Subject: rotary axis set for our catalogue

We sell small CNC routers and their accessories to schools and small workshops. They keep asking for a fourth axis, so we want a rotary axis set: a driven headstock with a 100 mm self-centring four-jaw chuck, a hand tailstock, reverse jaws and a chuck key. We expect to sell 500 sets a year.

It should hold anything from 3 mm rod to 80 mm discs, leaving out no diameter between, and swing 110 mm over the table. The chuck alone must carry 5 kg. We need 7 Nm in steady work, 23 Nm at peaks, and 60 degrees a second. The reduction must be 50:1, as our controllers are set for it. Lost motion may be 0.1 degree and run-out at the jaws 0.1 mm. The tailstock should push 500 N over 31 mm of hand feed. Pupils are rough: allow for 5 Nm on the tailstock's hand control and 22 Nm on the key.

Both units bolt to a table with two M8 T-slots, 90 mm apart and parallel to the axis. The host has a two-phase stepper driver, 24 to 48 V, adjustable to 3 A; its stop button cuts that supply. Customers' own chucks must fit the headstock: 72 mm register, 3.5 deep, three M8 on an 84 mm circle. The tailstock must take Morse 2 centres. With its jaws open, the headstock must stay within 280 x 145 x 145 mm. One person carries the set, so 12 kg at most. Expect wood dust and fine chips.

We want to supply spare jaws and other chuck parts ourselves for years. A set should cost us no more than EUR 480 to make, for a list price near EUR 1,200.

We have general turning, milling and cylindrical grinding, but no spiral or gear grinding. Our usual suppliers cover sheet metal, plastics, foundry work, extrusion, heat treatment, plating and anodising.

## Design

**What the table and the envelope leave me**

The chuck sets the centre height. To grip past 12 mm, its jaws must slide out beyond the 100 mm rim. With 44 mm jaws opened until their tips stand 19 mm from the axis, their outer corners sweep 63.4 mm. I put both axes 65 mm above the table. That gives 130 mm of swing and leaves the open jaws 1.6 mm clear of the table, which is tight but costs no stiffness. It's also a finger trap: at 23 Nm the jaws press with 23/0.0634 = 363 N. The axis must run behind a guard whose switch cuts the driver's supply; if the host has none, one that stays on the router must be sold with the set, which adds to the price.

The motor could sit beside the spindle, with a belt. The block is 70 mm wide and the motor 57, so the axes would be at least 63.5 apart and the motor's far side 92 from the spindle. Adding the jaws' sweep on the other side makes 155 mm, over the 145 allowed; on top of the block it would stand 157 high. So the motor goes behind, on the axis. Motor, block and chuck then make 250 mm, inside the 280.

The T-slots limit the block too. Bolts 45 mm from the axis with 13 mm heads begin at 38.5, so the block can't be wider than 77.

**Fifty to one without play**

A worm is the cheap reducer, but 0.05 mm of tooth play on a 50 mm wheel is 0.05/25 rad, or 0.11 degree, already over the limit. A size 14 strain wave gear has next to none, and its ratings are the 7 and 23 Nm I need. A housed unit has a flange of about 73 mm; with 5 mm walls the block would be 83 wide and foul the bolts. It also costs more. I buy the bare component set, whose ring gear is only 50 mm across, and build the spindle myself.

At 60 degrees a second the motor turns 500 rpm. With a gear efficiency near 0.72, 7 Nm takes 7/(50 x 0.72) = 0.19 Nm from it. A NEMA 23 stepper holds 1.2 Nm at 3 A, but that would put 43 Nm through a gear good for 23. The driver is therefore set to 1.6 A: 0.64 x 50 x 0.72 = 23 Nm at stall. Driven backwards it slips near 0.64 x 50/0.72 = 44 Nm, too close to the gear's 46 Nm collision limit for an estimated efficiency, so the slip torque must be measured and the current cut if it's higher. One full step is 0.036 degree. The gear's Oldham ring lets the cam centre itself, so motor run-out doesn't load the teeth.

The cup is centred by its 11 mm pilot and held by six M4 screws. At 4.5 Nm each pulls about 5.6 kN, so friction carries 6 x 5600 x 0.12 x 0.0085 = 34 Nm. That isn't enough for 44, so two coiled spring pins share the load without play; at half their shear load they carry another 34. At the nose, four M5 screws give about 27 Nm by friction, more than the 23 Nm peak; in a jam beyond that, a 3 mm dowel with 0.1 mm of play stops the slip.

Two 32005 tapered roller bearings stand back to back, with a 14 mm spacer between their outer rings. Their load centres are about 37 mm apart. A peak cut of 23 Nm at 50 mm radius is 460 N; at the jaws' ends, 112 mm ahead of the front load centre, the front bearing sees 460 x 149/37 = 1.85 kN, which is light beside a static rating of about 30 kN. A ring nut sets the preload. The 42CrMo4 spindle is solid, so long bar can't pass through.

The chuck flange stands 13 mm off the block, which leaves 5 mm behind its M8 bolt heads. Its register suits customers' own chucks.

**Two bodies from bar**

Cast iron would be stiff, but it would add about 2.5 kg to the block and 2.2 to the tailstock, taking a 9 kg set to nearly 14. Aluminium it is. Milling the feet from solid would turn over a quarter of the bar into chips. At 500 sets a year I use about a tonne of block section alone, enough to justify an extrusion die. So both bodies are 6061 profiles, sawn, machined and anodised. This is one saving towards the cost target.

A lip seal and three O-rings keep dust out of the gear, except round the motor's shaft.

**A chuck we can supply spares for**

A bought chuck would be quicker, but the customer wants to supply its parts. I make a scroll chuck: two bevel pinions, a scroll with crown teeth behind and a 6 mm spiral in front, and four jaws with teeth staggered by a quarter pitch. The spiral's lead angle is about 2 degrees, so it locks itself.

Accuracy depends on the scroll. Quenching would distort it, and the shop can't grind a spiral. I start with wear steel already at 450 HB and cut spiral and bore in one holding. The jaws are 16MnCr5, hardened, then ground as a set in their own chuck. The body is a sand casting in iron, machined where it works.

The standard jaws close on 2 to 38 mm. The reverse set takes 32 to 67 on one step and 66 upwards on the next, because the risers are 17 mm apart and the stroke is 18.

The key drives eight-tooth pinions. At their 7 mm mean radius, 22 Nm is 3.1 kN on the teeth, so they are thickened and have round roots. I estimate 490 MPa there.

**The tailstock**

The handwheel turns a left-hand M12 screw in a bronze nut fixed in the quill. With a torque factor of 0.16 for the greased thread and collar, 500 N needs 500 x 0.16 x 0.012 = 0.96 Nm, or 24 N at the 80 mm wheel's rim. A rough 5 Nm gives 2.6 kN, and everything in line must bear that. A small ball bearing alone would be a poor thrust bearing, so the live centre has an F9-20M thrust bearing rated 3.5 kN static; a 6900 ball bearing and a needle bearing only guide the point.

A dog screw from below stops the quill turning and ends its travel. Wound right back, the feed screw pushes the Morse 2 centre out. Two brass pieces lock the quill without scoring it. The handwheel is a small A356 sand casting.

**Putting it together**

The spindle is built on the bench, with bearings, nut and cup, and slides in from the front; the front cap clamps the outer rings. Ring gear, seal ring and motor go in from behind. The chuck is closed up on its flange, and its four nose screws are driven through the 22 mm bore. The jaws are wound in last, by dots that match their slots. The motor's four leads leave under its rear cap for a keyed plug and cross no moving joint.

**Check against the brief**

- 100 mm chuck, 3 to 80 mm without gaps: met, 2 mm to over 80.
- Swing 110: met, 130.
- Payload 5 kg: met; 49 N is small beside the 460 N cut, and even 50 mm off centre it asks 2.5 Nm.
- 7 Nm and 23 Nm: within the gear's ratings, but the peak is met only at standstill and missed in motion. The motor stalls at 23 Nm, so it can hold that peak but not turn against it; its pull at 500 rpm, and so 60 degrees a second under load, is to be tested. Turning against the peak takes a larger gear set and more current, at extra cost; whether that gear fits the block, and the spindle's screws hold the higher stall torque, is to be checked.
- 50:1: met.
- Lost motion 0.1 degree: to be tested.
- Run-out 0.1 mm: to be tested; the fits of scroll, register and nose use up to 0.05.
- Tailstock 500 N over 31 mm: met, 30 forward and 1 back.
- 5 Nm on the handwheel: not shown at the thrust bearing. It sees 2.6 against 3.5 kN, but a torque factor below 0.12 would overload it; the factor must be measured, and a stronger bearing fitted if it's that low. The whole tailstock to be tested.
- 22 Nm on the key: to be tested.
- T-slots: met; the bolts' 13 mm heads reach 51.5 mm from the axis and would overhang 100 mm feet by 1.5, so the tailstock's are 106 wide, like the block's.
- Driver, Morse 2: met for 64 mm shanks. A shank with a tang keeps the quill from winding right in and costs about 11 of the 31 mm of feed; if customers use these, quill and body must be longer.
- Customers' own chucks: met for those with a bore of 22 mm or more, as the nose screws go in through it; whether any are narrower, and so need another flange, is a question for the customer.
- Headstock envelope: met as drawn, 250 x 127 x 128 mm with open jaws, the motor's leads not counted; to be checked again with the brake and the larger gear set.
- 12 kg: met, about 9 by estimate, which leaves 3 for the brake and the larger gear set; the guard stays on the router.
- Dust: not met at the gear, as dust in the motor can pass along its shaft, which needs a seal; to be tested at the motor, tailstock and chuck, which have no seals of their own. The chuck is only greased and needs cleaning.
- Spares: met for supply, as every chuck part except its screws is our own; but new jaws run true only once they are ground in the chuck they go to. That stays open: the customer must say whether chucks can come back for it.
- EUR 480: not costed. The profiles, the bare gear set and common bearings serve it; the guard, the brake and the larger gear set work against it.

Some weak spots remain. There is no brake, encoder or home switch, so the stop button also releases the axis. An off-centre load could then swing down on a hand, so the motor needs a power-off brake, fed from the supply that the button cuts, and weak enough to spare the gear and to let a caught hand be freed by turning the chuck back. It must share the 30 mm left behind the motor with the larger gear set's extra length. Its size, its torque and a coil that suits 24 to 48 V are still to be worked out. The driver's setting is there to protect the gear, so the instructions give it: 1.6 A for the present gear, and a new one for the larger. A user accustomed to heavier chucks can overload the pinions with a longer key. Beyond 32 mm at the jaw tips, a jaw may hang on one scroll tooth. If that breaks, the work comes loose, so the 22 Nm key test must include this opening.

The model that follows still lacks the guard, the brake, the larger gear set and the motor's shaft seal. All four, the costing and the key test hold up the release. For the guard, the customer must first say which of the routers have one.

design.py (build123d, millimetres) builds the pieces and their assembly, and ends with product, the parts list, where each made piece names the folder of its shop programs. Its other words: bodies: what moves as one, the first standing still; joins: how the copies of a body hold; joints: a tree, each at 0 in the pose drawn; after: joints that move first; holds_by: the pair that keeps a setting, or hand, or load; stops: copies that meet at the end of a range; couples: gears, screws, belts and cables; cables: drawn only; order: each copy with the way it comes from, and how far; show: about six seconds of the product at work; beside: lies by the product; yearly: how many are made in a year; spec: the ratings, loads, sizes and flows of such a product; drives: what moves each axis; tools: tool points with their payload; unit: two parts of one bought reducer or screw. Part 1 of 3:

FILE: design.py
"""CNC rotary fourth axis, 50:1, with a 100 mm four-jaw scroll chuck, tailstock, reverse jaws and key."""

from math import acos, asin, atan, cos, degrees, hypot, pi, radians, sin, tan

from build123d import *


CENTRE = 65  # height of both axes over the table
EDGE = 0.5  # broken edges and lead-ins
BREAK = 0.3  # milled edges that a hand meets
PROFILE_R = 0.8  # corners of the aluminium profiles
PILOT_PLAY = 0.01  # pilots that centre the gear set, the motor and the chuck
PITCH = {3: 0.5, 4: 0.7, 5: 0.8, 6: 1, 8: 1.25, 12: 1.75}
CLEAR = {3: 3.4, 4: 4.5, 5: 5.5, 6: 6.6, 8: 9}
HEAD = {3: 5.5, 4: 7, 5: 8.5, 8: 13}
COUNTERBORE = {3: 6, 4: 7.5}
TABLE_SLOT_W = CLEAR[8]  # both units take M8 table bolts, ISO 273 medium
DRILL_POINT = tan(radians(20))  # height of a 140 degree point for each mm of radius
CENTRE_HOLE_R, CENTRE_HOLE_L = 1.15, 2  # 60 degrees, for the lathe's centre

# Headstock: x = 0 on the block's front face; its round pieces count z from there.
BLOCK_L, BLOCK_W, BLOCK_H = 100, 70, 100
BLOCK_FOOT_W, BLOCK_FOOT_T = 106, 18
BLOCK_SLOT_PITCH, BLOCK_SLOT_Y, BLOCK_SLOT_CHAMFER = 30, 42, 0.8
CAP_D, CAP_T, CAP_BORE, CAP_SCREW_R, CAP_SCREW_SINK = 64, 6, 38.5, 27.5, 3.3
CAP_GAP = 0.4  # under the cap's flange, so that its screws clamp the outer rings
SEAL_D, SEAL_W = 42, 7  # lip seal 32 x 42 x 7
CORD, GROOVE_W, GROOVE_DEPTH = 1.5, 2, 1.2  # O-rings
# Two tapered roller bearings 32005 stand back to back; the ring nut sets their preload
BEARING_BORE, BEARING_D, BEARING_W, BEARING_RACE_W, BEARING_RIB_D, BEARING_CONE = 25, 47, 15, 11.5, 37, 16
CAGE_ROOM_D, FRONT_BEARING_Z = 44, -10
SPACER_D, SPACER_BORE, SPACER_L, SPACER_RECESS_D, SPACER_RECESS_L = 46, 25.4, 14, 41, 3.5  # its web keeps it centred on the spindle
SPINDLE_D, SPINDLE_NOSE_Z, SPINDLE_TAIL_Z = 32, 10, -62.5
SPINDLE_SEAT_D, SPINDLE_SLIDE_D, SPINDLE_WAIST_D = 25.007, 24.995, 24.4  # k5 in front; h5 behind, where the ring must slide
FINE_PITCH, RELIEF_W, RELIEF_DEPTH = 1.5, 3, 1.15  # M25 x 1.5 and M30 x 1.5
NOSE_SCREW_PITCH, NOSE_DOWEL_R = 9, 11.5  # four M5, which are reached through the chuck's bore
DOWEL_D, DOWEL_HOLE, DOWEL_L = 3, 2.97, 10
RING_NUT_D, RING_NUT_L, RING_NUT_HOLE_D, RING_NUT_HOLE_R, RING_NUT_HOLE_L = 36, 7.5, 3, 15.25, 4
# Strain wave component set, size 14
RING_GEAR_D, RING_GEAR_W, RING_GEAR_SCREW_R, RING_GEAR_Z = 50, 6, 22, SPINDLE_TAIL_Z - 17.5
CUP_BORE, CUP_WALL, CUP_TEETH_D, CUP_ROOM_D = 35, 0.25, 36.2, 38
CUP_BOSS_D, CUP_BOSS_T, CUP_PILOT_D, CUP_SCREW_R, CUP_HOLE_D = 23, 2.4, 11, 8.5, 4.3
# The pilot alone centres the cup. Two coiled spring pins share the torque with the screws, without play, and give where the holes are a little out of line
CUP_PIN_R, CUP_PIN_ANGLE, CUP_PIN_D, CUP_PIN_L, CUP_PIN_BORE, CUP_PIN_CLEAR = 9.25, 30, 3, 10, 1.6, 3.2
CLAMP_WASHER_D, CLAMP_WASHER_T, CLAMP_WASHER_STEP = 27, 3, 0.8  # only its step, as wide as the boss, touches the cup
WAVE_HUB_D, WAVE_HUB_L, WAVE_SLEEVE_D, WAVE_CAM = 16, 5, 11, (13.35, 12.65)
OLDHAM_T, OLDHAM_LUG_W, OLDHAM_ANGLE, OLDHAM_FLOAT = 1.5, 3, 45, 0.2  # the cam floats so far each way and centres itself in the ring gear
WAVE_CLIP_D, WAVE_CLIP_BORE, WAVE_CLIP_T = 15, 10.5, 1
RATIO = 50
# Stepper, NEMA 23: holes on a 47.14 square, pilot 38.1
MOTOR_W, MOTOR_L, MOTOR_FLANGE_T, MOTOR_HOLES = 57, 56, 5, 47.14
MOTOR_PILOT_D, MOTOR_PILOT_L, MOTOR_SHAFT_D, MOTOR_SHAFT_L, MOTOR_FLAT = 38.1, 1.6, 8, 21, 0.5
MOTOR_FRONT_L, MOTOR_REAR_L, MOTOR_CORNER_R = 12, 10, 5.5
MOTOR_STACK_L = MOTOR_L - MOTOR_FRONT_L - MOTOR_REAR_L
ROTOR_R, YOKE_R, POLE_W, COIL_T, TIE_SCREW_R, MOTOR_BEARING = 15, 22, 6, 2.8, 25, (22, 7)
MOTOR_Z = MOTOR_FLANGE_T - BLOCK_L  # the motor's flange lies in a pocket
MOTOR_POCKET_W = MOTOR_W + 1
MOTOR_RING_D, MOTOR_RING_T, FACE_GROOVE_R = 56, 5.5, 22.75  # one O-ring seals it to the block, one to the motor
LEAD_D, LEAD_PITCH = 1.6, 1.8
FLANGE_Z, FLANGE_T = 13, 10
FLANGE_HUB_D, FLANGE_HUB_Z, FLANGE_RECESS_D, FLANGE_SCREW_Z = 45, 2, 23, 19
A_POSE = 6

# Chuck, K12-100 pattern: z = 0 on its back. Register 72 x 3.5, three M8 on an 84 circle.
CHUCK_D, CHUCK_L, CHUCK_BORE, CHUCK_CHAMFER = 100, 55, 22, 1
REGISTER_D, REGISTER_L = 72, 3.5
CHUCK_BOLT_R, CHUCK_BOLT_ANGLE, CHUCK_BOLT_DEPTH = 42, -15, 14
HUB_D, HUB_Z, CAVITY_D, CAVITY_Z, RECESS_L = 40, 10.5, 71.5, 40, 6.5
SLOT_Z, RIB_GAP = 34.5, 8.6
PLAY = 0.06  # running fits
SCROLL_PLAY, SCROLL_FLOAT = 0.03, 0.1  # on the hub; on each side, between the body and the cover's collar
MARK_D, MARK_DEPTH, MARK_PITCH = 2, 0.3, 3  # one to four dots match each jaw to its slot
COVER_T, COLLAR_D, COVER_SCREW_R, COVER_SCREW_ANGLE, COVER_SCREW_SINK, NOTCH_W = 2.5, 47, 16, 45, 4.2, 10
SCROLL_D, SCROLL_LAND_D, SCROLL_LAND_Z, SCROLL_FACE_Z = 71.2, 51, 26, CAVITY_Z - SCROLL_FLOAT
SPIRAL_PITCH, SPIRAL_R, SPIRAL_ANGLE, SPIRAL_W, SPIRAL_H = 6, 21, 855, 2.9, 3.4  # it runs from the bore right out to the rim
SPIRAL_ROOT_R = 0.5  # on the jaws' teeth too
# Straight bevel pair; the crown's gaps are cut by a 60 degree V cutter
MODULE, PINION_TEETH, CROWN_TEETH, VEE = 2, 8, 35, 30
PINION_ADDENDUM, CROWN_ADDENDUM, CROWN_ROOT_R = 2, 1.3, 0.5  # the crown's tips stay above the pinion's root radius
PINION_THICKER, CROWN_THINNER = 0.45, 0.7  # the difference is the backlash
PINION_Z, PINION_ANGLES = 17, (135, 315)
PINION_D, PINION_PILOT_D, PINION_FILLET, PINION_NECK_D = 22, 8, 1, 12
PINION_SINK_D, PINION_PILOT_SINK_D, PINION_SINK_ANGLE = 24, 9.2, 60  # lead-ins of its bores in the rim and in the hub
PINION_PILOT_R, PINION_TOE_R, PINION_HEAD_R, PINION_END_R = 14.5, 26, 38, 48.5  # from the chuck's axis
PINION_GROOVE_R, PINION_GROOVE_W, PINION_GROOVE_D = 43, 4.15, 16
SQUARE, SOCKET_W, SOCKET_L, SOCKET_DRILL, SOCKET_DRILL_L, SOCKET_SINK_D = 8, 8.1, 9, 8.3, 10.5, 11.5
PIN_D, PIN_L, PIN_THREAD_L, PIN_SINK, PIN_OFFSET, PIN_SLOT = 4, 28, 6, 0.5, 10.1, (1, 1.5)
# Jaws: x from the gripping tip outward, z from the tips of the teeth
JAW_L, JAW_W, JAW_H, JAW_TIP_W, JAW_STEP = 44, 15, 39, 2, 7
JAW_GROOVE_Z, JAW_GROOVE_W, JAW_WEB = 6.5, 8.5, 8
JAW_Z, JAW_R, JAW_OPEN_R, JAW_GROUND_R = 37, 6, 19, 6  # seat in the body; tip from the axis as drawn, fully open, and where the reverse set is ground
JAW_TEETH, JAW_FIRST_TOOTH, TOOTH_CONVEX_R, TOOTH_CONCAVE_R = 6, 5.5, 19, 38
RISERS, REVERSE_RISERS = (15, 30), (32, 15)  # closer together than the jaws' stroke, so that the steps' ranges overlap
TREAD_LAND, TREAD_RELIEF = 8, 0.4  # each tread is ground beside its riser, and lies lower beyond
SERRATION_W, SERRATION_DEPTH, SERRATION_PITCH = 1.5, 0.6, 3.5
# Key: z from the square's end
KEY_D, KEY_L, KEY_NECK_D, KEY_NECK_Z, KEY_SQUARE_L, KEY_TIP_D = 16, 65, 11.5, 23, 12, 10.5
KEY_TIP_CHAMFER, KEY_TAPER_L = 1.8, 5  # the tip's cone ends inside the flats, and leads them into the socket
KEY_SEAT_D, KEY_SEAT_L = 12.5, 3  # the spring's end coils are twisted onto it
KEY_BAR_D, KEY_BAR_HOLE, KEY_BAR_L, KEY_BAR_Z, KEY_BAR_END_R, KEY_CHAMFER = 7.96, 7.93, 115, 54, 3, 1.5  # 8 mm stock, ground; a 5/16 inch reamer
KEY_SPRING_WIRE, KEY_SPRING_D, KEY_SPRING_L = 1, 14, 27

# Tailstock: x = 0 on the body's nose; its round pieces count z from there.
TAIL_AT = (84, 144.5)
TAIL_L, TAIL_H, TAIL_W, TAIL_WEB_W = 120, 92, 50, 42
TAIL_FOOT_W, TAIL_FOOT_T = 106, 12.5
TAIL_SLOT_PITCH, TAIL_SLOT_Y = 40, 30
QUILL_D, QUILL_NOSE_Z, QUILL_END_Z, QUILL_TRAVEL, QUILL_BORE = 26, -1, 107.5, 30, 14
QUILL_PLAY, QUILL_TAIL_D = 0.03, 25.7  # relieved where the nut swells it
EJECT_GAP, EJECT_STROKE = 1, 1.5  # wound back, the screw's tip meets the centre and then pushes it out
MORSE_D, MORSE_TAPER, MORSE_SOCKET_L, MORSE_SHANK_L = 17.78, 0.04995, 67, 64  # Morse 2
MORSE_DRIVEN = 0.01  # seated by hand: how far the shank goes in beyond first touch
DOG_X, DOG_ACCESS_D, KEYWAY_DEPTH, DOG_GAP = 56, 20, 3, 0.8
DOG_THREAD, DOG_SCREW_L, DOG_D, DOG_L, DOG_HEAD = 8, 16, 5.5, 4, (10, 6)  # DIN 561; its head seats before its tip meets the keyway's floor
CLAMP_D, CLAMP_X, CLAMP_Z, CLAMP_GAP, CLAMP_PROUD, CLAMP_CHAMFER = 18, 25, 81.5, 10, 1, 0.4
FEED_D, FEED_NUT_D, FEED_NUT_L = 12, 18, 16  # M12 left hand
NUT_GROOVE_D, NUT_GROOVE_W, NUT_SCREW_D, NUT_SCREW_L, NUT_SCREW_ANGLES = 15, 4.15, 4, 5, (90, 270)  # two set screws keep the nut in
FEED_COLLAR_D, FEED_COLLAR_T, FEED_COLLAR_Z = 18, 4, 110.5
THRUST_D, THRUST_T, BUSH_D, BUSH_L, BUSH_STOP_D = 18, 1.2, 16, 12, 13  # DIN 988 washer, plain bush and the shoulder between them
HUB_WASHER, FEED_FLOAT = (10.5, 20, 2), 0.25  # ISO 7089 M10, clamped between the screw's shoulder and the wheel's hub
REAR_CAP_D, REAR_CAP_T, REAR_CAP_THREAD, REAR_CAP_RECESS_D, REAR_CAP_Z = 38, 10, 30, 21, 110
SPANNER_HOLE_D, SPANNER_HOLE_L, SPANNER_HOLE_ANGLE = 5, 5, 90
WHEEL_D, WHEEL_RIM_D, WHEEL_RIM_Z, WHEEL_HUB_D, WHEEL_HUB_L, WHEEL_BORE, WHEEL_DISH = 80, 13, 15.5, 20, 12, 10, 30
SPOKES, SPOKE_ROOT, SPOKE_END = 3, (6.5, 6.5, 3, 12), (32.5, 5, 3, 4)  # radius, half width, height before and behind the rim's middle
FEED_SHOULDER_Z = TAIL_L + REAR_CAP_T + FEED_FLOAT
WHEEL_Z = FEED_SHOULDER_Z + HUB_WASHER[2]
FEATHER_W, FEATHER_L, FEATHER_SINK, FEATHER_Z = 3, 8, 1.8, WHEEL_Z + 5.5  # DIN 6885 A 3 x 3 x 8
LEVER_L, LEVER_HUB_D, LEVER_HUB_L, LEVER_COLLAR_D, LEVER_COLLAR_L, LEVER_STUD_L, LEVER_RAKE = 65, 17, 16, 12, 5, 45, 15
LEVER_POSE = 6
# Live centre: z = 0 on the head's face
LIVE_D, LIVE_L, LIVE_GAP = 26, 30, 3
# A ball bearing in front and a needle bearing in the shank guide the point; a thrust bearing takes the tailstock's push
LIVE_BEARING_BORE, LIVE_BEARING_D, LIVE_BEARING_W, LIVE_BEARING_RING_D = 10, 22, 6, 13.8  # 6900
LIVE_SHIM_D, LIVE_SHIM_T = 14, 1
LIVE_THRUST_BORE, LIVE_THRUST_D, LIVE_THRUST_W, LIVE_THRUST_WASHER, LIVE_THRUST_PLAY = 9, 20, 7, 2, 0.2  # F9-20M
NEEDLE_BORE, NEEDLE_D, NEEDLE_W, NEEDLE_Z = 8, 12, 8, 38  # HK0808
NEEDLE_SEAT_D = NEEDLE_D - 0.02  # N6, which holds the drawn cup and gives it its size
LIVE_CAP_D, LIVE_CAP_L, LIVE_CAP_PRESS, LIVE_ROOM_D, LIVE_RELIEF_D = 23, 4, 0.04, 13, 9
LIVE_FLOAT = (0.1, 0.3)  # before and behind the ball bearing's outer ring, which so takes no thrust
POINT_D, POINT_L, POINT_ANGLE, POINT_TIP_D = 15, 19, 60, 0.9
POINT_SEAT_D, POINT_THRUST_D, POINT_JOURNAL_D = 10.006, 8.98, 7.995  # k5, f6 and h5

SPARE_JAWS = [(150.5, 74.5, 180, 1), (111.5, -23, 0, 1), (174.5, -70, 203, -1), (104.5, -31, -65, -1)]
KEY_AT, KEY_HEADING = (164, 22), 1
PLUG_AT, PLUG = (-225, -65), (14, 11, 6)

# Sizes that follow from those above
SPACER_Z = FRONT_BEARING_Z - BEARING_W - SPACER_L
REAR_BEARING_Z = SPACER_Z - BEARING_W
FRONT_RACE_Z, REAR_RACE_Z = SPACER_Z + SPACER_L + BEARING_RACE_W, SPACER_Z - BEARING_RACE_W  # the outer rings' thin faces
CAGE_ROOM_Z = SPINDLE_THREAD_Z = REAR_BEARING_Z - 1
NOSE_D, FLANGE_REGISTER_D = SPINDLE_D - PILOT_PLAY, REGISTER_D - PILOT_PLAY
CROWN_R = MODULE * CROWN_TEETH / 2
PITCH_CONE = atan(PINION_TEETH / CROWN_TEETH)
CONE_L = CROWN_R / cos(PITCH_CONE)
PINION_TIP_CONE = PITCH_CONE + atan(PINION_ADDENDUM / CONE_L)
CROWN_TIP_CONE = PITCH_CONE - atan(CROWN_ADDENDUM / CONE_L)
PRESSURE_ANGLE = radians(VEE + 1.9)  # the V cutter's flank, square to the sloping root
CROWN_ROOT_CONE = PITCH_CONE + atan((pi * MODULE / 4 + CROWN_THINNER / 2) / tan(PRESSURE_ANGLE) / CONE_L)
SPIRAL_LEAN = SPIRAL_PITCH / (2 * pi)  # how far beside the axis the spiral's centres of curvature lie
SPIRAL_START = (SPIRAL_R - JAW_R - JAW_FIRST_TOOTH - SPIRAL_PITCH / 2) % SPIRAL_PITCH * 360 / SPIRAL_PITCH  # so that it lies between the teeth of jaw 1
CHUCK_Z = FLANGE_Z + FLANGE_T
RIB_Z = (JAW_Z + JAW_GROOVE_Z + PLAY / 2, JAW_Z + JAW_GROOVE_Z + JAW_GROOVE_W - PLAY / 2)
LIVE_Z, LIVE_END_Z = QUILL_NOSE_Z - LIVE_GAP - LIVE_L, LIVE_L + LIVE_GAP + MORSE_SHANK_L
LIVE_BEARING_Z = LIVE_CAP_L + LIVE_FLOAT[0]
LIVE_SHIM_Z = LIVE_BEARING_Z + LIVE_BEARING_W
LIVE_THRUST_Z = LIVE_SHIM_Z + LIVE_SHIM_T
LIVE_BORE_Z, LIVE_SEAT_Z, NEEDLE_END_Z = LIVE_SHIM_Z + LIVE_FLOAT[1], LIVE_THRUST_Z + LIVE_THRUST_W, NEEDLE_Z + NEEDLE_W
POINT_STEPS_Z = (LIVE_THRUST_Z - 0.2, LIVE_SEAT_Z - LIVE_THRUST_WASHER - 0.5, NEEDLE_END_Z + 1)  # where its two seats and its journal end
FEED_JOURNAL_Z, BUSH_Z = FEED_COLLAR_Z + FEED_COLLAR_T, TAIL_L + REAR_CAP_T - BUSH_L - 0.5
FEED_THREAD_Z = WHEEL_Z + WHEEL_HUB_L - 1
FEED_TIP_Z, FEED_END_Z = LIVE_Z + LIVE_END_Z + EJECT_GAP, FEED_THREAD_Z + 13.5
FEED_NUT_Z = QUILL_END_Z - FEED_NUT_L
BLOCK_SLOTS = [-BLOCK_L / 2 + k * BLOCK_SLOT_PITCH for k in (-1, 0, 1)]
TAIL_SLOTS = [TAIL_L / 2 + k * TAIL_SLOT_PITCH for k in (-1, 0, 1)]


def polar(r, angle):
    return r * cos(radians(angle)), r * sin(radians(angle))


def circle_of(r, count, start=0):
    return [polar(r, start + k * 360 / count) for k in range(count)]


def square_of(side):
    return [(a * side / 2, b * side / 2) for a, b in ((1, 1), (-1, 1), (-1, -1), (1, -1))]


CAP_SCREWS = circle_of(CAP_SCREW_R, 4)
RING_GEAR_SCREWS = circle_of(RING_GEAR_SCREW_R, 6)
MOTOR_SCREWS = square_of(MOTOR_HOLES)
TIE_SCREWS = circle_of(TIE_SCREW_R, 4, 45)
CUP_SCREWS = circle_of(CUP_SCREW_R, 6)
CUP_PINS = circle_of(CUP_PIN_R, 2, CUP_PIN_ANGLE)
NOSE_SCREWS = square_of(NOSE_SCREW_PITCH)
DOWEL_AT = (NOSE_DOWEL_R, 0)
RING_NUT_HOLES = circle_of(RING_NUT_HOLE_R, 4)
CHUCK_BOLTS = circle_of(CHUCK_BOLT_R, 3, CHUCK_BOLT_ANGLE)
COVER_SCREWS = circle_of(COVER_SCREW_R, 3, COVER_SCREW_ANGLE)
PINS = [polar(hypot(PINION_GROOVE_R, PIN_OFFSET), a + degrees(atan(PIN_OFFSET / PINION_GROOVE_R))) for a in PINION_ANGLES]
SLOT_MARKS = [polar(CHUCK_D / 2 - (k + 1) * MARK_PITCH, 90 * slot) for slot in range(4) for k in range(slot + 1)]
TAPPED = {"cap": 9, "ring gear": 7.5, "motor": 11, "cup": 9.5, "nose": 13, "cover": 9, "pin": 8, "rear cap": 12}  # depths of thread


def morse_r(depth):
    return (MORSE_D - MORSE_TAPER * depth) / 2


def chamfered(*corners):
    """A half section from corners (r, z) or (r, z, chamfer)."""
    points = []
    for k, corner in enumerate(corners):
        if len(corner) == 2:
            points.append(corner)
            continue
        r, z, size = corner
        for other in (corners[k - 1], corners[(k + 1) % len(corners)]):
            share = size / hypot(other[0] - r, other[1] - z)
            points.append((r + (other[0] - r) * share, z + (other[1] - z) * share))
    return points


def ring_section(bore, d, z0, z1, edge=0.3):
    return chamfered((bore / 2, z0, edge), (d / 2, z0, edge), (d / 2, z1, edge), (bore / 2, z1, edge))


def o_ring_groove(d, z):
    """The four corners of a groove about z in the diameter d, with z rising."""
    low, high = z - GROOVE_W / 2, z + GROOVE_W / 2
    return [((d - PILOT_PLAY) / 2, low), (d / 2 - GROOVE_DEPTH, low), (d / 2 - GROOVE_DEPTH, high), ((d - PILOT_PLAY) / 2, high)]


# Half sections (r, z) of the turned pieces and of the bores
BLOCK_BORE = chamfered(
    (0, 0), (CAP_D / 2 + 0.1, 0), (CAP_D / 2 + 0.1, -CAP_T), (BEARING_D / 2 + EDGE, -CAP_T), (BEARING_D / 2, -CAP_T - EDGE),
    (BEARING_D / 2, REAR_RACE_Z), (CAGE_ROOM_D / 2, REAR_RACE_Z), (CAGE_ROOM_D / 2, CAGE_ROOM_Z), (CUP_ROOM_D / 2, CAGE_ROOM_Z), (CUP_ROOM_D / 2, RING_GEAR_Z), (RING_GEAR_D / 2, RING_GEAR_Z),
    (RING_GEAR_D / 2, MOTOR_Z + MOTOR_RING_T + EDGE), (RING_GEAR_D / 2 + EDGE, MOTOR_Z + MOTOR_RING_T), (MOTOR_RING_D / 2, MOTOR_Z + MOTOR_RING_T),
    (MOTOR_RING_D / 2, MOTOR_Z + EDGE), (MOTOR_RING_D / 2 + EDGE, MOTOR_Z), (0, MOTOR_Z))
CAP_O_RING_Z, MOTOR_O_RING_Z = (FRONT_BEARING_Z - CAP_T) / 2, MOTOR_Z + MOTOR_RING_T / 2
FRONT_CAP = chamfered(
    (CAP_BORE / 2, FRONT_BEARING_Z), (CAGE_ROOM_D / 2, FRONT_BEARING_Z), (CAGE_ROOM_D / 2, FRONT_RACE_Z), ((BEARING_D - PILOT_PLAY) / 2, FRONT_RACE_Z, 0.3),
    *o_ring_groove(BEARING_D, CAP_O_RING_Z), ((BEARING_D - PILOT_PLAY) / 2, CAP_GAP - CAP_T),
    (CAP_D / 2, CAP_GAP - CAP_T, 0.3), (CAP_D / 2, 0, 0.3), (SEAL_D / 2, 0, EDGE), (SEAL_D / 2, -SEAL_W), (CAP_BORE / 2, -SEAL_W))
MOTOR_RING = chamfered(
    (MOTOR_PILOT_D / 2, MOTOR_Z, 0.3), ((MOTOR_RING_D - PILOT_PLAY) / 2, MOTOR_Z, 0.3), *o_ring_groove(MOTOR_RING_D, MOTOR_O_RING_Z),
    ((MOTOR_RING_D - PILOT_PLAY) / 2, MOTOR_Z + MOTOR_RING_T, EDGE), (MOTOR_PILOT_D / 2, MOTOR_Z + MOTOR_RING_T, 0.3))
OUTER_SPACER = chamfered(
    (SPACER_RECESS_D / 2, 0), (SPACER_D / 2, 0, 0.3), (SPACER_D / 2, SPACER_L, 0.3), (SPACER_RECESS_D / 2, SPACER_L), (SPACER_RECESS_D / 2, SPACER_L - SPACER_RECESS_L),
    (SPACER_BORE / 2, SPACER_L - SPACER_RECESS_L, EDGE), (SPACER_BORE / 2, SPACER_RECESS_L, EDGE), (SPACER_RECESS_D / 2, SPACER_RECESS_L))
SPINDLE = chamfered(
    (0, SPINDLE_TAIL_Z - 2.2), (CUP_PILOT_D / 2 - 0.01, SPINDLE_TAIL_Z - 2.2, 0.3), (CUP_PILOT_D / 2 - 0.01, SPINDLE_TAIL_Z), (BEARING_BORE / 2, SPINDLE_TAIL_Z, 1),
    (BEARING_BORE / 2, SPINDLE_THREAD_Z), (BEARING_BORE / 2 - RELIEF_DEPTH, SPINDLE_THREAD_Z), (BEARING_BORE / 2 - RELIEF_DEPTH, SPINDLE_THREAD_Z + RELIEF_W),
    (SPINDLE_SLIDE_D / 2, SPINDLE_THREAD_Z + RELIEF_W), (SPINDLE_SLIDE_D / 2, SPACER_Z), (SPINDLE_WAIST_D / 2, SPACER_Z), (SPINDLE_WAIST_D / 2, SPACER_Z + SPACER_L),
    (SPINDLE_SEAT_D / 2, SPACER_Z + SPACER_L), (SPINDLE_SEAT_D / 2, FRONT_BEARING_Z - 2), (SPINDLE_WAIST_D / 2, FRONT_BEARING_Z - 2), (SPINDLE_WAIST_D / 2, FRONT_BEARING_Z),
    (NOSE_D / 2, FRONT_BEARING_Z, EDGE), (NOSE_D / 2, SPINDLE_NOSE_Z - 2), (NOSE_D / 2 - 1, SPINDLE_NOSE_Z), (0, SPINDLE_NOSE_Z))
RING_NUT = chamfered(
    (BEARING_BORE / 2, 0, 0.3), (RING_NUT_D / 2, 0, EDGE), (RING_NUT_D / 2, RING_NUT_L, EDGE),
    (BEARING_BORE / 2 + 0.25, RING_NUT_L), (BEARING_BORE / 2 + 0.25, RING_NUT_L - 1), (BEARING_BORE / 2, RING_NUT_L - 1))
CLAMP_WASHER = chamfered(
    (0, 0), (CLAMP_WASHER_D / 2, 0), (CLAMP_WASHER_D / 2, CLAMP_WASHER_T - CLAMP_WASHER_STEP, 0.3), (CUP_BOSS_D / 2, CLAMP_WASHER_T - CLAMP_WASHER_STEP),
    (CUP_BOSS_D / 2, CLAMP_WASHER_T, 0.3), (0, CLAMP_WASHER_T))
FLANGE = chamfered(
    (SPINDLE_D / 2, FLANGE_HUB_Z, EDGE), (FLANGE_HUB_D / 2, FLANGE_HUB_Z, EDGE), (FLANGE_HUB_D / 2, FLANGE_Z), (CHUCK_D / 2, FLANGE_Z, EDGE), (CHUCK_D / 2, CHUCK_Z, EDGE),
    (FLANGE_REGISTER_D / 2, CHUCK_Z), (FLANGE_REGISTER_D / 2, CHUCK_Z + REGISTER_L - 0.5, EDGE), (FLANGE_RECESS_D / 2, CHUCK_Z + REGISTER_L - 0.5),
    (FLANGE_RECESS_D / 2, FLANGE_SCREW_Z), (0, FLANGE_SCREW_Z), (0, SPINDLE_NOSE_Z), (SPINDLE_D / 2, SPINDLE_NOSE_Z))
CHUCK_BODY = chamfered(
    (REGISTER_D / 2, 0, EDGE), (CHUCK_D / 2, 0, EDGE), (CHUCK_D / 2, CHUCK_L, CHUCK_CHAMFER), (CHUCK_BORE / 2, CHUCK_L, EDGE), (CHUCK_BORE / 2, HUB_Z),
    ((HUB_D - SCROLL_PLAY) / 2, HUB_Z, EDGE), ((HUB_D - SCROLL_PLAY) / 2, CAVITY_Z), (CAVITY_D / 2, CAVITY_Z), (CAVITY_D / 2, RECESS_L), (REGISTER_D / 2, RECESS_L))
COVER = chamfered(
    (CHUCK_BORE / 2, REGISTER_L), (REGISTER_D / 2 - 0.1, REGISTER_L, 0.3), (REGISTER_D / 2 - 0.1, REGISTER_L + COVER_T, EDGE), (COLLAR_D / 2, REGISTER_L + COVER_T),
    (COLLAR_D / 2, SCROLL_LAND_Z - SCROLL_FLOAT, 0.3), (HUB_D / 2 + 0.05, SCROLL_LAND_Z - SCROLL_FLOAT, EDGE), (HUB_D / 2 + 0.05, HUB_Z), (CHUCK_BORE / 2, HUB_Z))
SCROLL = chamfered(
    (HUB_D / 2, SCROLL_LAND_Z, EDGE), (SCROLL_LAND_D / 2, SCROLL_LAND_Z), (SCROLL_LAND_D / 2, PINION_Z + SCROLL_LAND_D / 2 * tan(CROWN_TIP_CONE)),
    (SCROLL_D / 2, PINION_Z + SCROLL_D / 2 * tan(CROWN_TIP_CONE)), (SCROLL_D / 2, SCROLL_FACE_Z), (HUB_D / 2, SCROLL_FACE_Z))
PINION = chamfered(
    (0, PINION_PILOT_R), (PINION_PILOT_D / 2 - PLAY / 2, PINION_PILOT_R, 1), (PINION_PILOT_D / 2 - PLAY / 2, PINION_TOE_R), (PINION_TOE_R * tan(PINION_TIP_CONE), PINION_TOE_R),
    ((CROWN_R - 1) * tan(PINION_TIP_CONE), CROWN_R - 1), ((CROWN_R - 1) * tan(PINION_TIP_CONE), CROWN_R), (PINION_NECK_D / 2, CROWN_R), (PINION_NECK_D / 2, PINION_HEAD_R),
    (PINION_D / 2 - PLAY / 2, PINION_HEAD_R, EDGE), (PINION_D / 2 - PLAY / 2, PINION_GROOVE_R - PINION_GROOVE_W / 2), (PINION_GROOVE_D / 2, PINION_GROOVE_R - PINION_GROOVE_W / 2),
    (PINION_GROOVE_D / 2, PINION_GROOVE_R + PINION_GROOVE_W / 2), (PINION_D / 2 - PLAY / 2, PINION_GROOVE_R + PINION_GROOVE_W / 2), (PINION_D / 2 - PLAY / 2, PINION_END_R, EDGE), (0, PINION_END_R))
RETAINING_PIN = chamfered((0, 0), (2.5, 0, EDGE), (2.5, PIN_THREAD_L - EDGE), (PIN_D / 2, PIN_THREAD_L), (PIN_D / 2, PIN_L, 0.3), (CENTRE_HOLE_R, PIN_L), (0, PIN_L - CENTRE_HOLE_L))
KEY_SHANK = chamfered(
    (0, 0), (KEY_TIP_D / 2, 0, KEY_TIP_CHAMFER), (KEY_TIP_D / 2, KEY_SQUARE_L), (KEY_NECK_D / 2, KEY_SQUARE_L, 0.3), (KEY_NECK_D / 2, KEY_NECK_Z - KEY_SEAT_L - 2),
    (KEY_SEAT_D / 2, KEY_NECK_Z - KEY_SEAT_L), (KEY_SEAT_D / 2, KEY_NECK_Z), (KEY_SPRING_D / 2, KEY_NECK_Z), (KEY_D / 2, KEY_NECK_Z + KEY_TAPER_L), (KEY_D / 2, KEY_L, KEY_CHAMFER), (0, KEY_L))
QUILL = chamfered(
    (MORSE_D / 2, QUILL_NOSE_Z), (QUILL_D / 2 - QUILL_PLAY / 2, QUILL_NOSE_Z, EDGE), (QUILL_D / 2 - QUILL_PLAY / 2, FEED_NUT_Z - 1), (QUILL_TAIL_D / 2, FEED_NUT_Z),
    (QUILL_TAIL_D / 2, QUILL_END_Z, EDGE), (FEED_NUT_D / 2, QUILL_END_Z, EDGE), (FEED_NUT_D / 2, FEED_NUT_Z), (QUILL_BORE / 2, FEED_NUT_Z),
    (QUILL_BORE / 2, QUILL_NOSE_Z + MORSE_SOCKET_L), (morse_r(MORSE_SOCKET_L), QUILL_NOSE_Z + MORSE_SOCKET_L))
NUT_GROOVE = ((FEED_NUT_L - NUT_GROOVE_W) / 2, (FEED_NUT_L + NUT_GROOVE_W) / 2)
FEED_NUT = chamfered(
    (FEED_D / 2, 0), (FEED_NUT_D / 2 + 0.025, 0, EDGE), (FEED_NUT_D / 2 + 0.025, NUT_GROOVE[0]), (NUT_GROOVE_D / 2, NUT_GROOVE[0]), (NUT_GROOVE_D / 2, NUT_GROOVE[1]),
    (FEED_NUT_D / 2 + 0.025, NUT_GROOVE[1]), (FEED_NUT_D / 2 + 0.025, FEED_NUT_L, 0.3), (FEED_D / 2, FEED_NUT_L))
FEED_SCREW = chamfered(
    (0, FEED_TIP_Z + CENTRE_HOLE_L), (CENTRE_HOLE_R, FEED_TIP_Z), (FEED_D / 2, FEED_TIP_Z, 1.2), (FEED_D / 2, FEED_COLLAR_Z - RELIEF_W), (FEED_D / 2 - 1.25, FEED_COLLAR_Z - RELIEF_W), (FEED_D / 2 - 1.25, FEED_COLLAR_Z),
    (FEED_COLLAR_D / 2, FEED_COLLAR_Z, 0.3), (FEED_COLLAR_D / 2, FEED_JOURNAL_Z, 0.3), (FEED_D / 2 - 0.02, FEED_JOURNAL_Z), (FEED_D / 2 - 0.02, FEED_SHOULDER_Z, 0.1),
    (WHEEL_BORE / 2 - 0.01, FEED_SHOULDER_Z), (WHEEL_BORE / 2 - 0.01, FEED_THREAD_Z, 0.3), (3.1, FEED_THREAD_Z), (3.1, FEED_THREAD_Z + 2), (4, FEED_THREAD_Z + 2), (4, FEED_END_Z, 0.8),
    (CENTRE_HOLE_R, FEED_END_Z), (0, FEED_END_Z - CENTRE_HOLE_L))
REAR_CAP = chamfered(
    (REAR_CAP_RECESS_D / 2, REAR_CAP_Z), (REAR_CAP_THREAD / 2, REAR_CAP_Z, 1), (REAR_CAP_THREAD / 2, TAIL_L - RELIEF_W), (REAR_CAP_THREAD / 2 - RELIEF_DEPTH, TAIL_L - RELIEF_W),
    (REAR_CAP_THREAD / 2 - RELIEF_DEPTH, TAIL_L), (REAR_CAP_D / 2, TAIL_L, EDGE), (REAR_CAP_D / 2, TAIL_L + REAR_CAP_T, 1), (BUSH_D / 2, TAIL_L + REAR_CAP_T, EDGE),
    (BUSH_D / 2, BUSH_Z), (BUSH_STOP_D / 2, BUSH_Z), (BUSH_STOP_D / 2, FEED_JOURNAL_Z + THRUST_T), (REAR_CAP_RECESS_D / 2, FEED_JOURNAL_Z + THRUST_T))
CLAMP_NUT = chamfered((3, CLAMP_GAP / 2), (CLAMP_D / 2 - PLAY / 2, CLAMP_GAP / 2, 0.3), (CLAMP_D / 2 - PLAY / 2, TAIL_W / 2, EDGE), (3, TAIL_W / 2, 0.3))
CLAMP_SLEEVE = chamfered(
    (CLEAR[6] / 2, CLAMP_GAP / 2), (CLAMP_D / 2 - PLAY / 2, CLAMP_GAP / 2, 0.3), (CLAMP_D / 2 - PLAY / 2, TAIL_W / 2 + CLAMP_PROUD, EDGE), (CLEAR[6] / 2, TAIL_W / 2 + CLAMP_PROUD))
LIVE_TAPER = [(morse_r(depth - MORSE_DRIVEN), LIVE_L + LIVE_GAP + depth) for depth in (-LIVE_GAP, MORSE_SHANK_L)]
LIVE_BODY = chamfered(
    (LIVE_CAP_D / 2, 0, 0.3), (LIVE_D / 2, 0, 0.7), (LIVE_D / 2, LIVE_L, 1), LIVE_TAPER[0], (*LIVE_TAPER[1], 0.8), (CENTRE_HOLE_R, LIVE_END_Z), (0, LIVE_END_Z - CENTRE_HOLE_L),
    (0, NEEDLE_END_Z + 2 + LIVE_RELIEF_D / 2 * DRILL_POINT), (LIVE_RELIEF_D / 2, NEEDLE_END_Z + 2), (LIVE_RELIEF_D / 2, NEEDLE_END_Z), (NEEDLE_SEAT_D / 2, NEEDLE_END_Z),
    (NEEDLE_SEAT_D / 2, NEEDLE_Z), (LIVE_ROOM_D / 2, NEEDLE_Z - EDGE), (LIVE_ROOM_D / 2, LIVE_SEAT_Z), ((LIVE_THRUST_D + LIVE_THRUST_PLAY) / 2, LIVE_SEAT_Z),
    ((LIVE_THRUST_D + LIVE_THRUST_PLAY) / 2, LIVE_BORE_Z, 0.3), (LIVE_BEARING_D / 2, LIVE_BORE_Z), (LIVE_BEARING_D / 2, LIVE_CAP_L), (LIVE_CAP_D / 2, LIVE_CAP_L))
LIVE_CAP = ring_section(POINT_D + 0.2, LIVE_CAP_D + LIVE_CAP_PRESS, 0, LIVE_CAP_L)
LIVE_POINT = chamfered(
    (0, -POINT_L), (POINT_TIP_D / 2, -POINT_L), (POINT_D / 2, -POINT_L + (POINT_D - POINT_TIP_D) / 2 / tan(radians(POINT_ANGLE / 2))), (POINT_D / 2, LIVE_BEARING_Z - 1),
    (LIVE_BEARING_RING_D / 2 - 0.25, LIVE_BEARING_Z - 1), (LIVE_BEARING_RING_D / 2 - 0.25, LIVE_BEARING_Z), (POINT_SEAT_D / 2, LIVE_BEARING_Z), (POINT_SEAT_D / 2, POINT_STEPS_Z[0], 0.3),
    (POINT_THRUST_D / 2, POINT_STEPS_Z[0]), (POINT_THRUST_D / 2, POINT_STEPS_Z[1], 0.3), (POINT_JOURNAL_D / 2, POINT_STEPS_Z[1]), (POINT_JOURNAL_D / 2, POINT_STEPS_Z[2], 0.8),
    (CENTRE_HOLE_R, POINT_STEPS_Z[2]), (0, POINT_STEPS_Z[2] - CENTRE_HOLE_L))
# Halves (y, z) of the two aluminium profiles
BLOCK_PROFILE = [(BLOCK_FOOT_W / 2, 0), (BLOCK_FOOT_W / 2, BLOCK_FOOT_T), (BLOCK_W / 2, BLOCK_FOOT_T), (BLOCK_W / 2, BLOCK_H)]
TAIL_PROFILE = [(TAIL_FOOT_W / 2, 0), (TAIL_FOOT_W / 2, TAIL_FOOT_T), (TAIL_WEB_W / 2, TAIL_FOOT_T), (TAIL_WEB_W / 2, TAIL_H - TAIL_W), (TAIL_W / 2, TAIL_H - TAIL_W), (TAIL_W / 2, TAIL_H)]


def half_section(points, plane=Plane.XZ):
    with BuildSketch(plane) as section:
        Polygon(*points, align=None)
    return section.sketch


def profile_section(half, base=0):
    """A whole aluminium profile from its half, with rounded corners; base is the height of its underside."""
    half = [(half[0][0], base), *half[1:]]
    with BuildSketch(Plane.YZ) as section:
        Polygon(*half, *[(-y, z) for y, z in reversed(half)], align=None)
        fillet(section.vertices().filter_by(lambda v: v.Y > 1), PROFILE_R)
    return section.sketch


def foot_slots(places, y, width=TABLE_SLOT_W, z=0):
    with BuildSketch(Plane.XY.offset(z)) as slots:
        with Locations(*[(x, side * (y + 20)) for x in places for side in (-1, 1)]):
            SlotCenterToCenter(40, width, rotation=90)
    return slots.sketch


def drilled(d, depth):
    """A blind hole down from the origin, with the drill's point."""
    with BuildPart() as hole:
        revolve(half_section([(0, 0), (d / 2, 0), (d / 2, -depth), (0, -depth - d / 2 * DRILL_POINT)]), Axis.Z)
    return hole.part


def tapped(d, depth):
    """A blind thread down from the origin, drilled three pitches deeper."""
    core, floor = (d - PITCH[d]) / 2, depth + 3 * PITCH[d]
    with BuildPart() as hole:
        revolve(half_section([(0, 0), (d / 2, 0), (d / 2, -depth), (core, -depth), (core, -floor), (0, -floor - core * DRILL_POINT)]), Axis.Z)
    return hole.part


def at(points, z, flipped=False):
    """Places on the level z; flipped ones look toward -z."""
    return [Location((x, y, z), (180 * flipped, 0, 0)) for x, y in points]


def radial(angle, r, z):
    """A place whose z points away from the axis, and whose x lies along it."""
    return Rot(0, 0, angle) * Location(Plane((r, 0, z), x_dir=(0, 0, 1), z_dir=(1, 0, 0)))


ALONG_X = Location(Plane((0, 0, CENTRE), x_dir=(0, 0, 1), z_dir=(1, 0, 0)))  # from a round piece's frame to its housing's
UP = (Align.CENTER, Align.CENTER, Align.MIN)
DOWN = (Align.CENTER, Align.CENTER, Align.MAX)


def turned(section):
    with BuildPart() as piece:
        revolve(half_section(section), Axis.Z)
    return piece.part


# ---------------------------------------------------------------- headstock


def make_block():
    with BuildPart() as block:
        extrude(profile_section(BLOCK_PROFILE), amount=BLOCK_L, dir=(-1, 0, 0))
        extrude(foot_slots(BLOCK_SLOTS, BLOCK_SLOT_Y), amount=BLOCK_FOOT_T + 1, mode=Mode.SUBTRACT)
        # Chamfers round the slots' tops and at their mouths
        mouth = TABLE_SLOT_W + 2 * BLOCK_SLOT_CHAMFER
        extrude(foot_slots(BLOCK_SLOTS, BLOCK_SLOT_Y, z=BLOCK_FOOT_T - BLOCK_SLOT_CHAMFER), amount=BLOCK_SLOT_CHAMFER, taper=-45, mode=Mode.SUBTRACT)
        with BuildSketch():
            with Locations(*[(x, side * BLOCK_FOOT_W / 2) for x in BLOCK_SLOTS for side in (-1, 1)]):
                RegularPolygon(mouth / 2, 4)
        extrude(amount=BLOCK_FOOT_T, mode=Mode.SUBTRACT)
        with BuildSketch(Plane(ALONG_X).offset(-BLOCK_L)):
            RectangleRounded(MOTOR_POCKET_W, MOTOR_POCKET_W, MOTOR_CORNER_R)
        extrude(amount=MOTOR_FLANGE_T, mode=Mode.SUBTRACT)
        with Locations(ALONG_X):
            add(turned(BLOCK_BORE), mode=Mode.SUBTRACT)
            with Locations(*at(CAP_SCREWS, -CAP_T)):
                add(tapped(3, TAPPED["cap"]), mode=Mode.SUBTRACT)
            with Locations(*at(RING_GEAR_SCREWS, RING_GEAR_Z, True)):
                add(tapped(3, TAPPED["ring gear"]), mode=Mode.SUBTRACT)
            with Locations(*at(MOTOR_SCREWS, MOTOR_Z, True)):
                add(tapped(5, TAPPED["motor"]), mode=Mode.SUBTRACT)
    return block.part


def make_front_cap():
    with BuildPart() as cap:
        revolve(half_section(FRONT_CAP), Axis.Z)
        with Locations(*at(CAP_SCREWS, 0)):
            CounterBoreHole(CLEAR[3] / 2, COUNTERBORE[3] / 2, CAP_SCREW_SINK, CAP_T)
    return cap.part


def make_motor_ring():
    with BuildPart() as ring:
        revolve(half_section(MOTOR_RING), Axis.Z)
        with BuildSketch(Plane.XY.offset(MOTOR_Z)):
            Circle(FACE_GROOVE_R + GROOVE_W / 2)
            Circle(FACE_GROOVE_R - GROOVE_W / 2, mode=Mode.SUBTRACT)
        extrude(amount=GROOVE_DEPTH, mode=Mode.SUBTRACT)
    return ring.part


def make_outer_spacer():
    return turned(OUTER_SPACER)


def make_spindle():
    with BuildPart() as spindle:
        revolve(half_section(SPINDLE), Axis.Z)
        with Locations(*at(NOSE_SCREWS, SPINDLE_NOSE_Z)):
            add(tapped(5, TAPPED["nose"]), mode=Mode.SUBTRACT)
        with Locations(*at([DOWEL_AT], SPINDLE_NOSE_Z)):
            add(drilled(DOWEL_HOLE, DOWEL_L / 2 + 1), mode=Mode.SUBTRACT)
        with Locations(*at(CUP_PINS, SPINDLE_TAIL_Z, True)):  # H12, as spring pins take
            add(drilled(CUP_PIN_D, CUP_PIN_L / 2 + 1), mode=Mode.SUBTRACT)
        with Locations(*at(CUP_SCREWS, SPINDLE_TAIL_Z, True)):
            add(tapped(4, TAPPED["cup"]), mode=Mode.SUBTRACT)
    return spindle.part


def make_ring_nut():
    with BuildPart() as nut:
        revolve(half_section(RING_NUT), Axis.Z)
        with Locations(*at(RING_NUT_HOLES, 0, True)):  # for a face spanner
            add(drilled(RING_NUT_HOLE_D, RING_NUT_HOLE_L), mode=Mode.SUBTRACT)
    return nut.part


def make_clamp_washer():
    with BuildPart() as washer:
        revolve(half_section(CLAMP_WASHER), Axis.Z)
        with Locations(*CUP_SCREWS):
            Hole(CUP_HOLE_D / 2)
        with Locations(*CUP_PINS):
            Hole(CUP_PIN_CLEAR / 2)
    return washer.part


def make_chuck_flange():
    with BuildPart() as flange:
        revolve(half_section(FLANGE), Axis.Z)
        with Locations(*NOSE_SCREWS):
            Hole(CLEAR[5] / 2)
        with Locations(*at([DOWEL_AT], SPINDLE_NOSE_Z, True)):
            add(drilled(DOWEL_D + 0.1, DOWEL_L / 2 + 1), mode=Mode.SUBTRACT)
        with Locations(*CHUCK_BOLTS):
            Hole(CLEAR[8] / 2)
    return flange.part


# ---------------------------------------------------------------- chuck and key


def make_chuck_body():
    with BuildPart() as body:
        revolve(half_section(CHUCK_BODY), Axis.Z)
        # Two crossing jaw slots, each with a pair of guide ribs, whose chamfers lead the jaws' pointed ends in
        with BuildSketch() as slot:
            with Locations((0, SLOT_Z)):
                Rectangle(JAW_W, CHUCK_L, align=(Align.CENTER, Align.MIN))
            with Locations(*[(side * (RIB_GAP + JAW_W) / 2, sum(RIB_Z) / 2) for side in (-1, 1)]):
                Rectangle(JAW_W, RIB_Z[1] - RIB_Z[0], mode=Mode.SUBTRACT)
            chamfer(slot.vertices().filter_by(lambda v: abs(v.X) < JAW_W / 2 - 1), EDGE)
        for plane in (Plane.XZ, Plane.YZ):
            extrude(plane * slot.sketch, amount=CHUCK_D, both=True, mode=Mode.SUBTRACT)
        # The slots' edges are broken; round their mouths in the rim that is cut but not drawn
        chamfer(body.edges().filter_by(GeomType.LINE).group_by(Axis.Z)[-1], BREAK)
        with Locations(*at(SLOT_MARKS, SLOT_Z)):
            add(drilled(MARK_D, MARK_DEPTH), mode=Mode.SUBTRACT)
        # Each pinion runs in the rim and in the hub
        for r, d, sink in ((CHUCK_D / 2, PINION_D, PINION_SINK_D), (HUB_D / 2, PINION_PILOT_D, PINION_PILOT_SINK_D)):
            with Locations(*[radial(a, r, PINION_Z) for a in PINION_ANGLES]):
                CounterSinkHole(d / 2, sink / 2, HUB_D / 2, PINION_SINK_ANGLE)
        with Locations(*at(PINS, 0, True)):
            add(tapped(5, TAPPED["pin"]), mode=Mode.SUBTRACT)
            add(drilled(5 - PITCH[5], PIN_L + 2), mode=Mode.SUBTRACT)
        with Locations(*at(CHUCK_BOLTS, 0, True)):
            add(tapped(8, CHUCK_BOLT_DEPTH), mode=Mode.SUBTRACT)
        with Locations(*at(COVER_SCREWS, HUB_Z, True)):
            add(tapped(4, TAPPED["cover"]), mode=Mode.SUBTRACT)
    return body.part


def make_chuck_cover():
    with BuildPart() as cover:
        revolve(half_section(COVER), Axis.Z)
        with Locations(*at(COVER_SCREWS, REGISTER_L, True)):
            CounterBoreHole(CLEAR[4] / 2, COUNTERBORE[4] / 2, COVER_SCREW_SINK, HUB_Z - REGISTER_L)
        with Locations((0, 0, PINION_Z - NOTCH_W / 2)):  # the collar straddles the pinions' pilots
            Box(CHUCK_D, NOTCH_W, CHUCK_L, rotation=(0, 0, PINION_ANGLES[0]), align=UP, mode=Mode.SUBTRACT)
    return cover.part


def spiral(angle, offset=0):
    """A point beside the middle of the scroll's rib, so many degrees from its inner end."""
    return polar(SPIRAL_R + SPIRAL_PITCH * angle / 360 + offset, SPIRAL_START + angle)


def spiral_rib():
    with BuildSketch(Plane.XY.offset(SCROLL_FACE_Z)) as rib:
        with BuildLine():
            inner, outer = [Spline(*[spiral(angle, side * SPIRAL_W / 2) for angle in range(0, SPIRAL_ANGLE + 1, 5)]) for side in (-1, 1)]
            TangentArc(outer @ 0, inner @ 0, tangent=-(outer % 0))
            TangentArc(outer @ 1, inner @ 1, tangent=outer % 1)
        make_face()
    return rib.sketch


def crown_gap():
    """A V with a round root that runs toward the apex of the bevel pair."""
    root = Plane((0, 0, PINION_Z), x_dir=(0, 1, 0), z_dir=(cos(CROWN_ROOT_CONE), 0, sin(CROWN_ROOT_CONE)))
    depth = 2.5 * MODULE
    with BuildPart() as gap:
        with BuildSketch(root.offset(SCROLL_LAND_D / 2 - 1)) as vee:
            Polygon((0, 0), (-depth * tan(PRESSURE_ANGLE), -depth), (depth * tan(PRESSURE_ANGLE), -depth), align=None)
            fillet(vee.vertices().sort_by(Axis.Y)[-1], CROWN_ROOT_R)
        extrude(amount=(SCROLL_D - SCROLL_LAND_D) / 2 + 5)
    return gap.part

def make_scroll():
    # Spiral and bore are cut in one holding, in steel that is already hard, as the shop has no spiral grinder
    with BuildPart() as scroll:
        Cylinder(CHUCK_D / 2, SCROLL_FACE_Z - SPIRAL_H, align=UP)
        extrude(spiral_rib(), amount=SPIRAL_H, dir=(0, 0, -1))
        fillet(scroll.faces().filter_by(Plane.XY).sort_by(Axis.Z)[1].inner_wires()[0].edges(), SPIRAL_ROOT_R)
        revolve(half_section(SCROLL), Axis.Z, mode=Mode.INTERSECT)
        with PolarLocations(0, CROWN_TEETH, PINION_ANGLES[0]):
            add(crown_gap(), mode=Mode.SUBTRACT)
    return scroll.part


def pinion_flank():
    """Three points (radial, across) of a gap's flank at the heel: the spherical involute at base, pitch and tip cone."""
    base = asin(sin(PITCH_CONE) * cos(PRESSURE_ANGLE))

    def unrolled(cone):
        return acos(min(cos(cone) / cos(base), 1)) / sin(base) - acos(min(tan(base) / tan(cone), 1))

    half_gap = (pi / 2 - PINION_THICKER / MODULE) / PINION_TEETH
    return [polar(CROWN_R * tan(cone), degrees(half_gap + unrolled(cone) - unrolled(PITCH_CONE))) for cone in (base, PITCH_CONE, PINION_TIP_CONE + 0.003)]


def pinion_gap():
    """Two flanks, and one round root that is tangent to both."""
    foot, middle, tip = pinion_flank()
    with BuildPart() as gap:
        for z in (PINION_TOE_R - PINION_FILLET, CROWN_R + 0.5):
            with BuildSketch(Plane.XY.offset(z)):
                with BuildLine():
                    left, right = [ThreePointArc(*[(x, side * y) for x, y in (foot, middle, tip)]) for side in (1, -1)]
                    TangentArc(left @ 0, right @ 0, tangent=-(left % 0))
                    Polyline(tip, (tip[0] + 2, 0), (tip[0], -tip[1]))
                make_face()
                scale(by=z / CROWN_R, about=(0, 0, 0))
        loft(ruled=True)
    return gap.part


def make_pinion():
    """z = 0 on the chuck's axis; a tooth points along +x."""
    with BuildPart() as pinion:
        revolve(half_section(PINION), Axis.Z)
        fillet(pinion.edges().filter_by_position(Axis.Z, PINION_TOE_R - 0.01, PINION_TOE_R + 0.01).filter_by(GeomType.CIRCLE).sort_by(SortBy.RADIUS)[0], PINION_FILLET)
        with PolarLocations(0, PINION_TEETH, 180 / PINION_TEETH):
            add(pinion_gap(), mode=Mode.SUBTRACT)
        with Locations((0, 0, PINION_END_R)):
            add(drilled(SOCKET_DRILL, SOCKET_DRILL_L), mode=Mode.SUBTRACT)
            CounterSinkHole(SOCKET_DRILL / 2, SOCKET_SINK_D / 2, SOCKET_L, 90)
            Box(SOCKET_W, SOCKET_W, SOCKET_L, align=DOWN, mode=Mode.SUBTRACT)
    return pinion.part


def make_retaining_pin():
    with BuildPart() as pin:
        revolve(half_section(RETAINING_PIN), Axis.Z)
        Box(2 * PIN_D, *PIN_SLOT, align=UP, mode=Mode.SUBTRACT)
    return pin.part


JAW_HALF = (JAW_W - PLAY) / 2
JAW_BEVEL = JAW_HALF - JAW_TIP_W / 2
JAW_OUTLINE = [(0, -JAW_TIP_W / 2), (JAW_BEVEL, -JAW_HALF), (JAW_L, -JAW_HALF), (JAW_L, JAW_HALF), (JAW_BEVEL, JAW_HALF), (0, JAW_TIP_W / 2)]


def jaw_teeth(number):
    """Where the teeth of jaw 1 to 4 stand: each jaw's are a quarter pitch further out."""
    first = JAW_FIRST_TOOTH + (number - 1) * SPIRAL_PITCH / 4
    return [first + k * SPIRAL_PITCH for k in range(JAW_TEETH)]


def jaw_risers(reverse):
    """For each step, from the top down: its tread's height, and its riser's centre and radius. A set is ground in its own chuck, about the chuck's axis."""
    places = REVERSE_RISERS if reverse else RISERS
    tip_r = JAW_GROUND_R if reverse else JAW_TIP_W / 2
    return [(JAW_H - (k + 1) * JAW_STEP, -tip_r, x + tip_r) for k, x in enumerate(places)]


def jaw_marks(number):
    """The jaw's number as a row of dots in the floor of one guide groove."""
    return [(JAW_L - (k + 1) * MARK_PITCH, JAW_WEB / 2, JAW_GROOVE_Z + JAW_GROOVE_W / 2) for k in range(number)]


def make_jaw(number, reverse=False):
    side = -1 if reverse else 1
    with BuildPart() as jaw:
        # Teeth, curved to clear the spiral at its smallest and at its largest radius; they are drawn wide, and trimmed to the outline
        with Locations((JAW_L / 2, 0, SPIRAL_H)):
            Box(2 * JAW_L, 2 * JAW_W, JAW_H - SPIRAL_H, align=UP)
        for x in jaw_teeth(number):
            with BuildSketch():
                with Locations((x + SPIRAL_W / 2 - TOOTH_CONVEX_R, SPIRAL_LEAN)):
                    Circle(TOOTH_CONVEX_R)
                with Locations((x - SPIRAL_W / 2 - TOOTH_CONCAVE_R, SPIRAL_LEAN)):
                    Circle(TOOTH_CONCAVE_R, mode=Mode.SUBTRACT)
                Rectangle(2 * JAW_L, JAW_W + 2, mode=Mode.INTERSECT)
            extrude(amount=SPIRAL_H)
        fillet(jaw.edges().filter_by(GeomType.CIRCLE).group_by(Axis.Z)[-1], SPIRAL_ROOT_R)
        with BuildSketch():
            Polygon(*JAW_OUTLINE, align=None)
        extrude(amount=JAW_H, mode=Mode.INTERSECT)
        # Guide grooves, and the jaw's number
        with Locations(*[(JAW_L / 2, y * (JAW_WEB + JAW_W) / 2, JAW_GROOVE_Z) for y in (-1, 1)]):
            Box(2 * JAW_L, JAW_W, JAW_GROOVE_W, align=UP, mode=Mode.SUBTRACT)
        with Locations(*[Location(place, (-90, 0, 0)) for place in jaw_marks(number)]):
            add(drilled(MARK_D, MARK_DEPTH), mode=Mode.SUBTRACT)
        # Steps, with a relief in each tread and two serrations in each riser
        for tread, centre, r in jaw_risers(reverse):
            serrations = [(tread + k * SERRATION_PITCH, SERRATION_W, SERRATION_DEPTH) for k in (0, 1)]
            for z, height, depth in [(tread, JAW_H, 0), (tread - TREAD_RELIEF, JAW_H, -TREAD_LAND), *serrations]:
                with BuildSketch(Plane.XY.offset(z)):
                    Rectangle(3 * JAW_L, 2 * JAW_W)
                    with Locations((centre, 0)):
                        Circle(r - side * depth, mode=Mode.INTERSECT if reverse else Mode.SUBTRACT)
                extrude(amount=height, mode=Mode.SUBTRACT)
    return jaw.part


def make_key_shank():
    with BuildPart() as shank:
        revolve(half_section(KEY_SHANK), Axis.Z)
        with BuildSketch():
            Circle(KEY_D / 2)
            Rectangle(SQUARE - 0.1, SQUARE - 0.1, mode=Mode.SUBTRACT)
        extrude(amount=KEY_SQUARE_L, mode=Mode.SUBTRACT)
        with Locations(radial(0, 0, KEY_BAR_Z)):
            Hole(KEY_BAR_HOLE / 2)
    return shank.part


def make_key_bar():
    with BuildPart() as bar:
        Cylinder(KEY_BAR_D / 2, KEY_BAR_L)
        fillet(bar.edges().filter_by(GeomType.CIRCLE), KEY_BAR_END_R)
    return bar.part
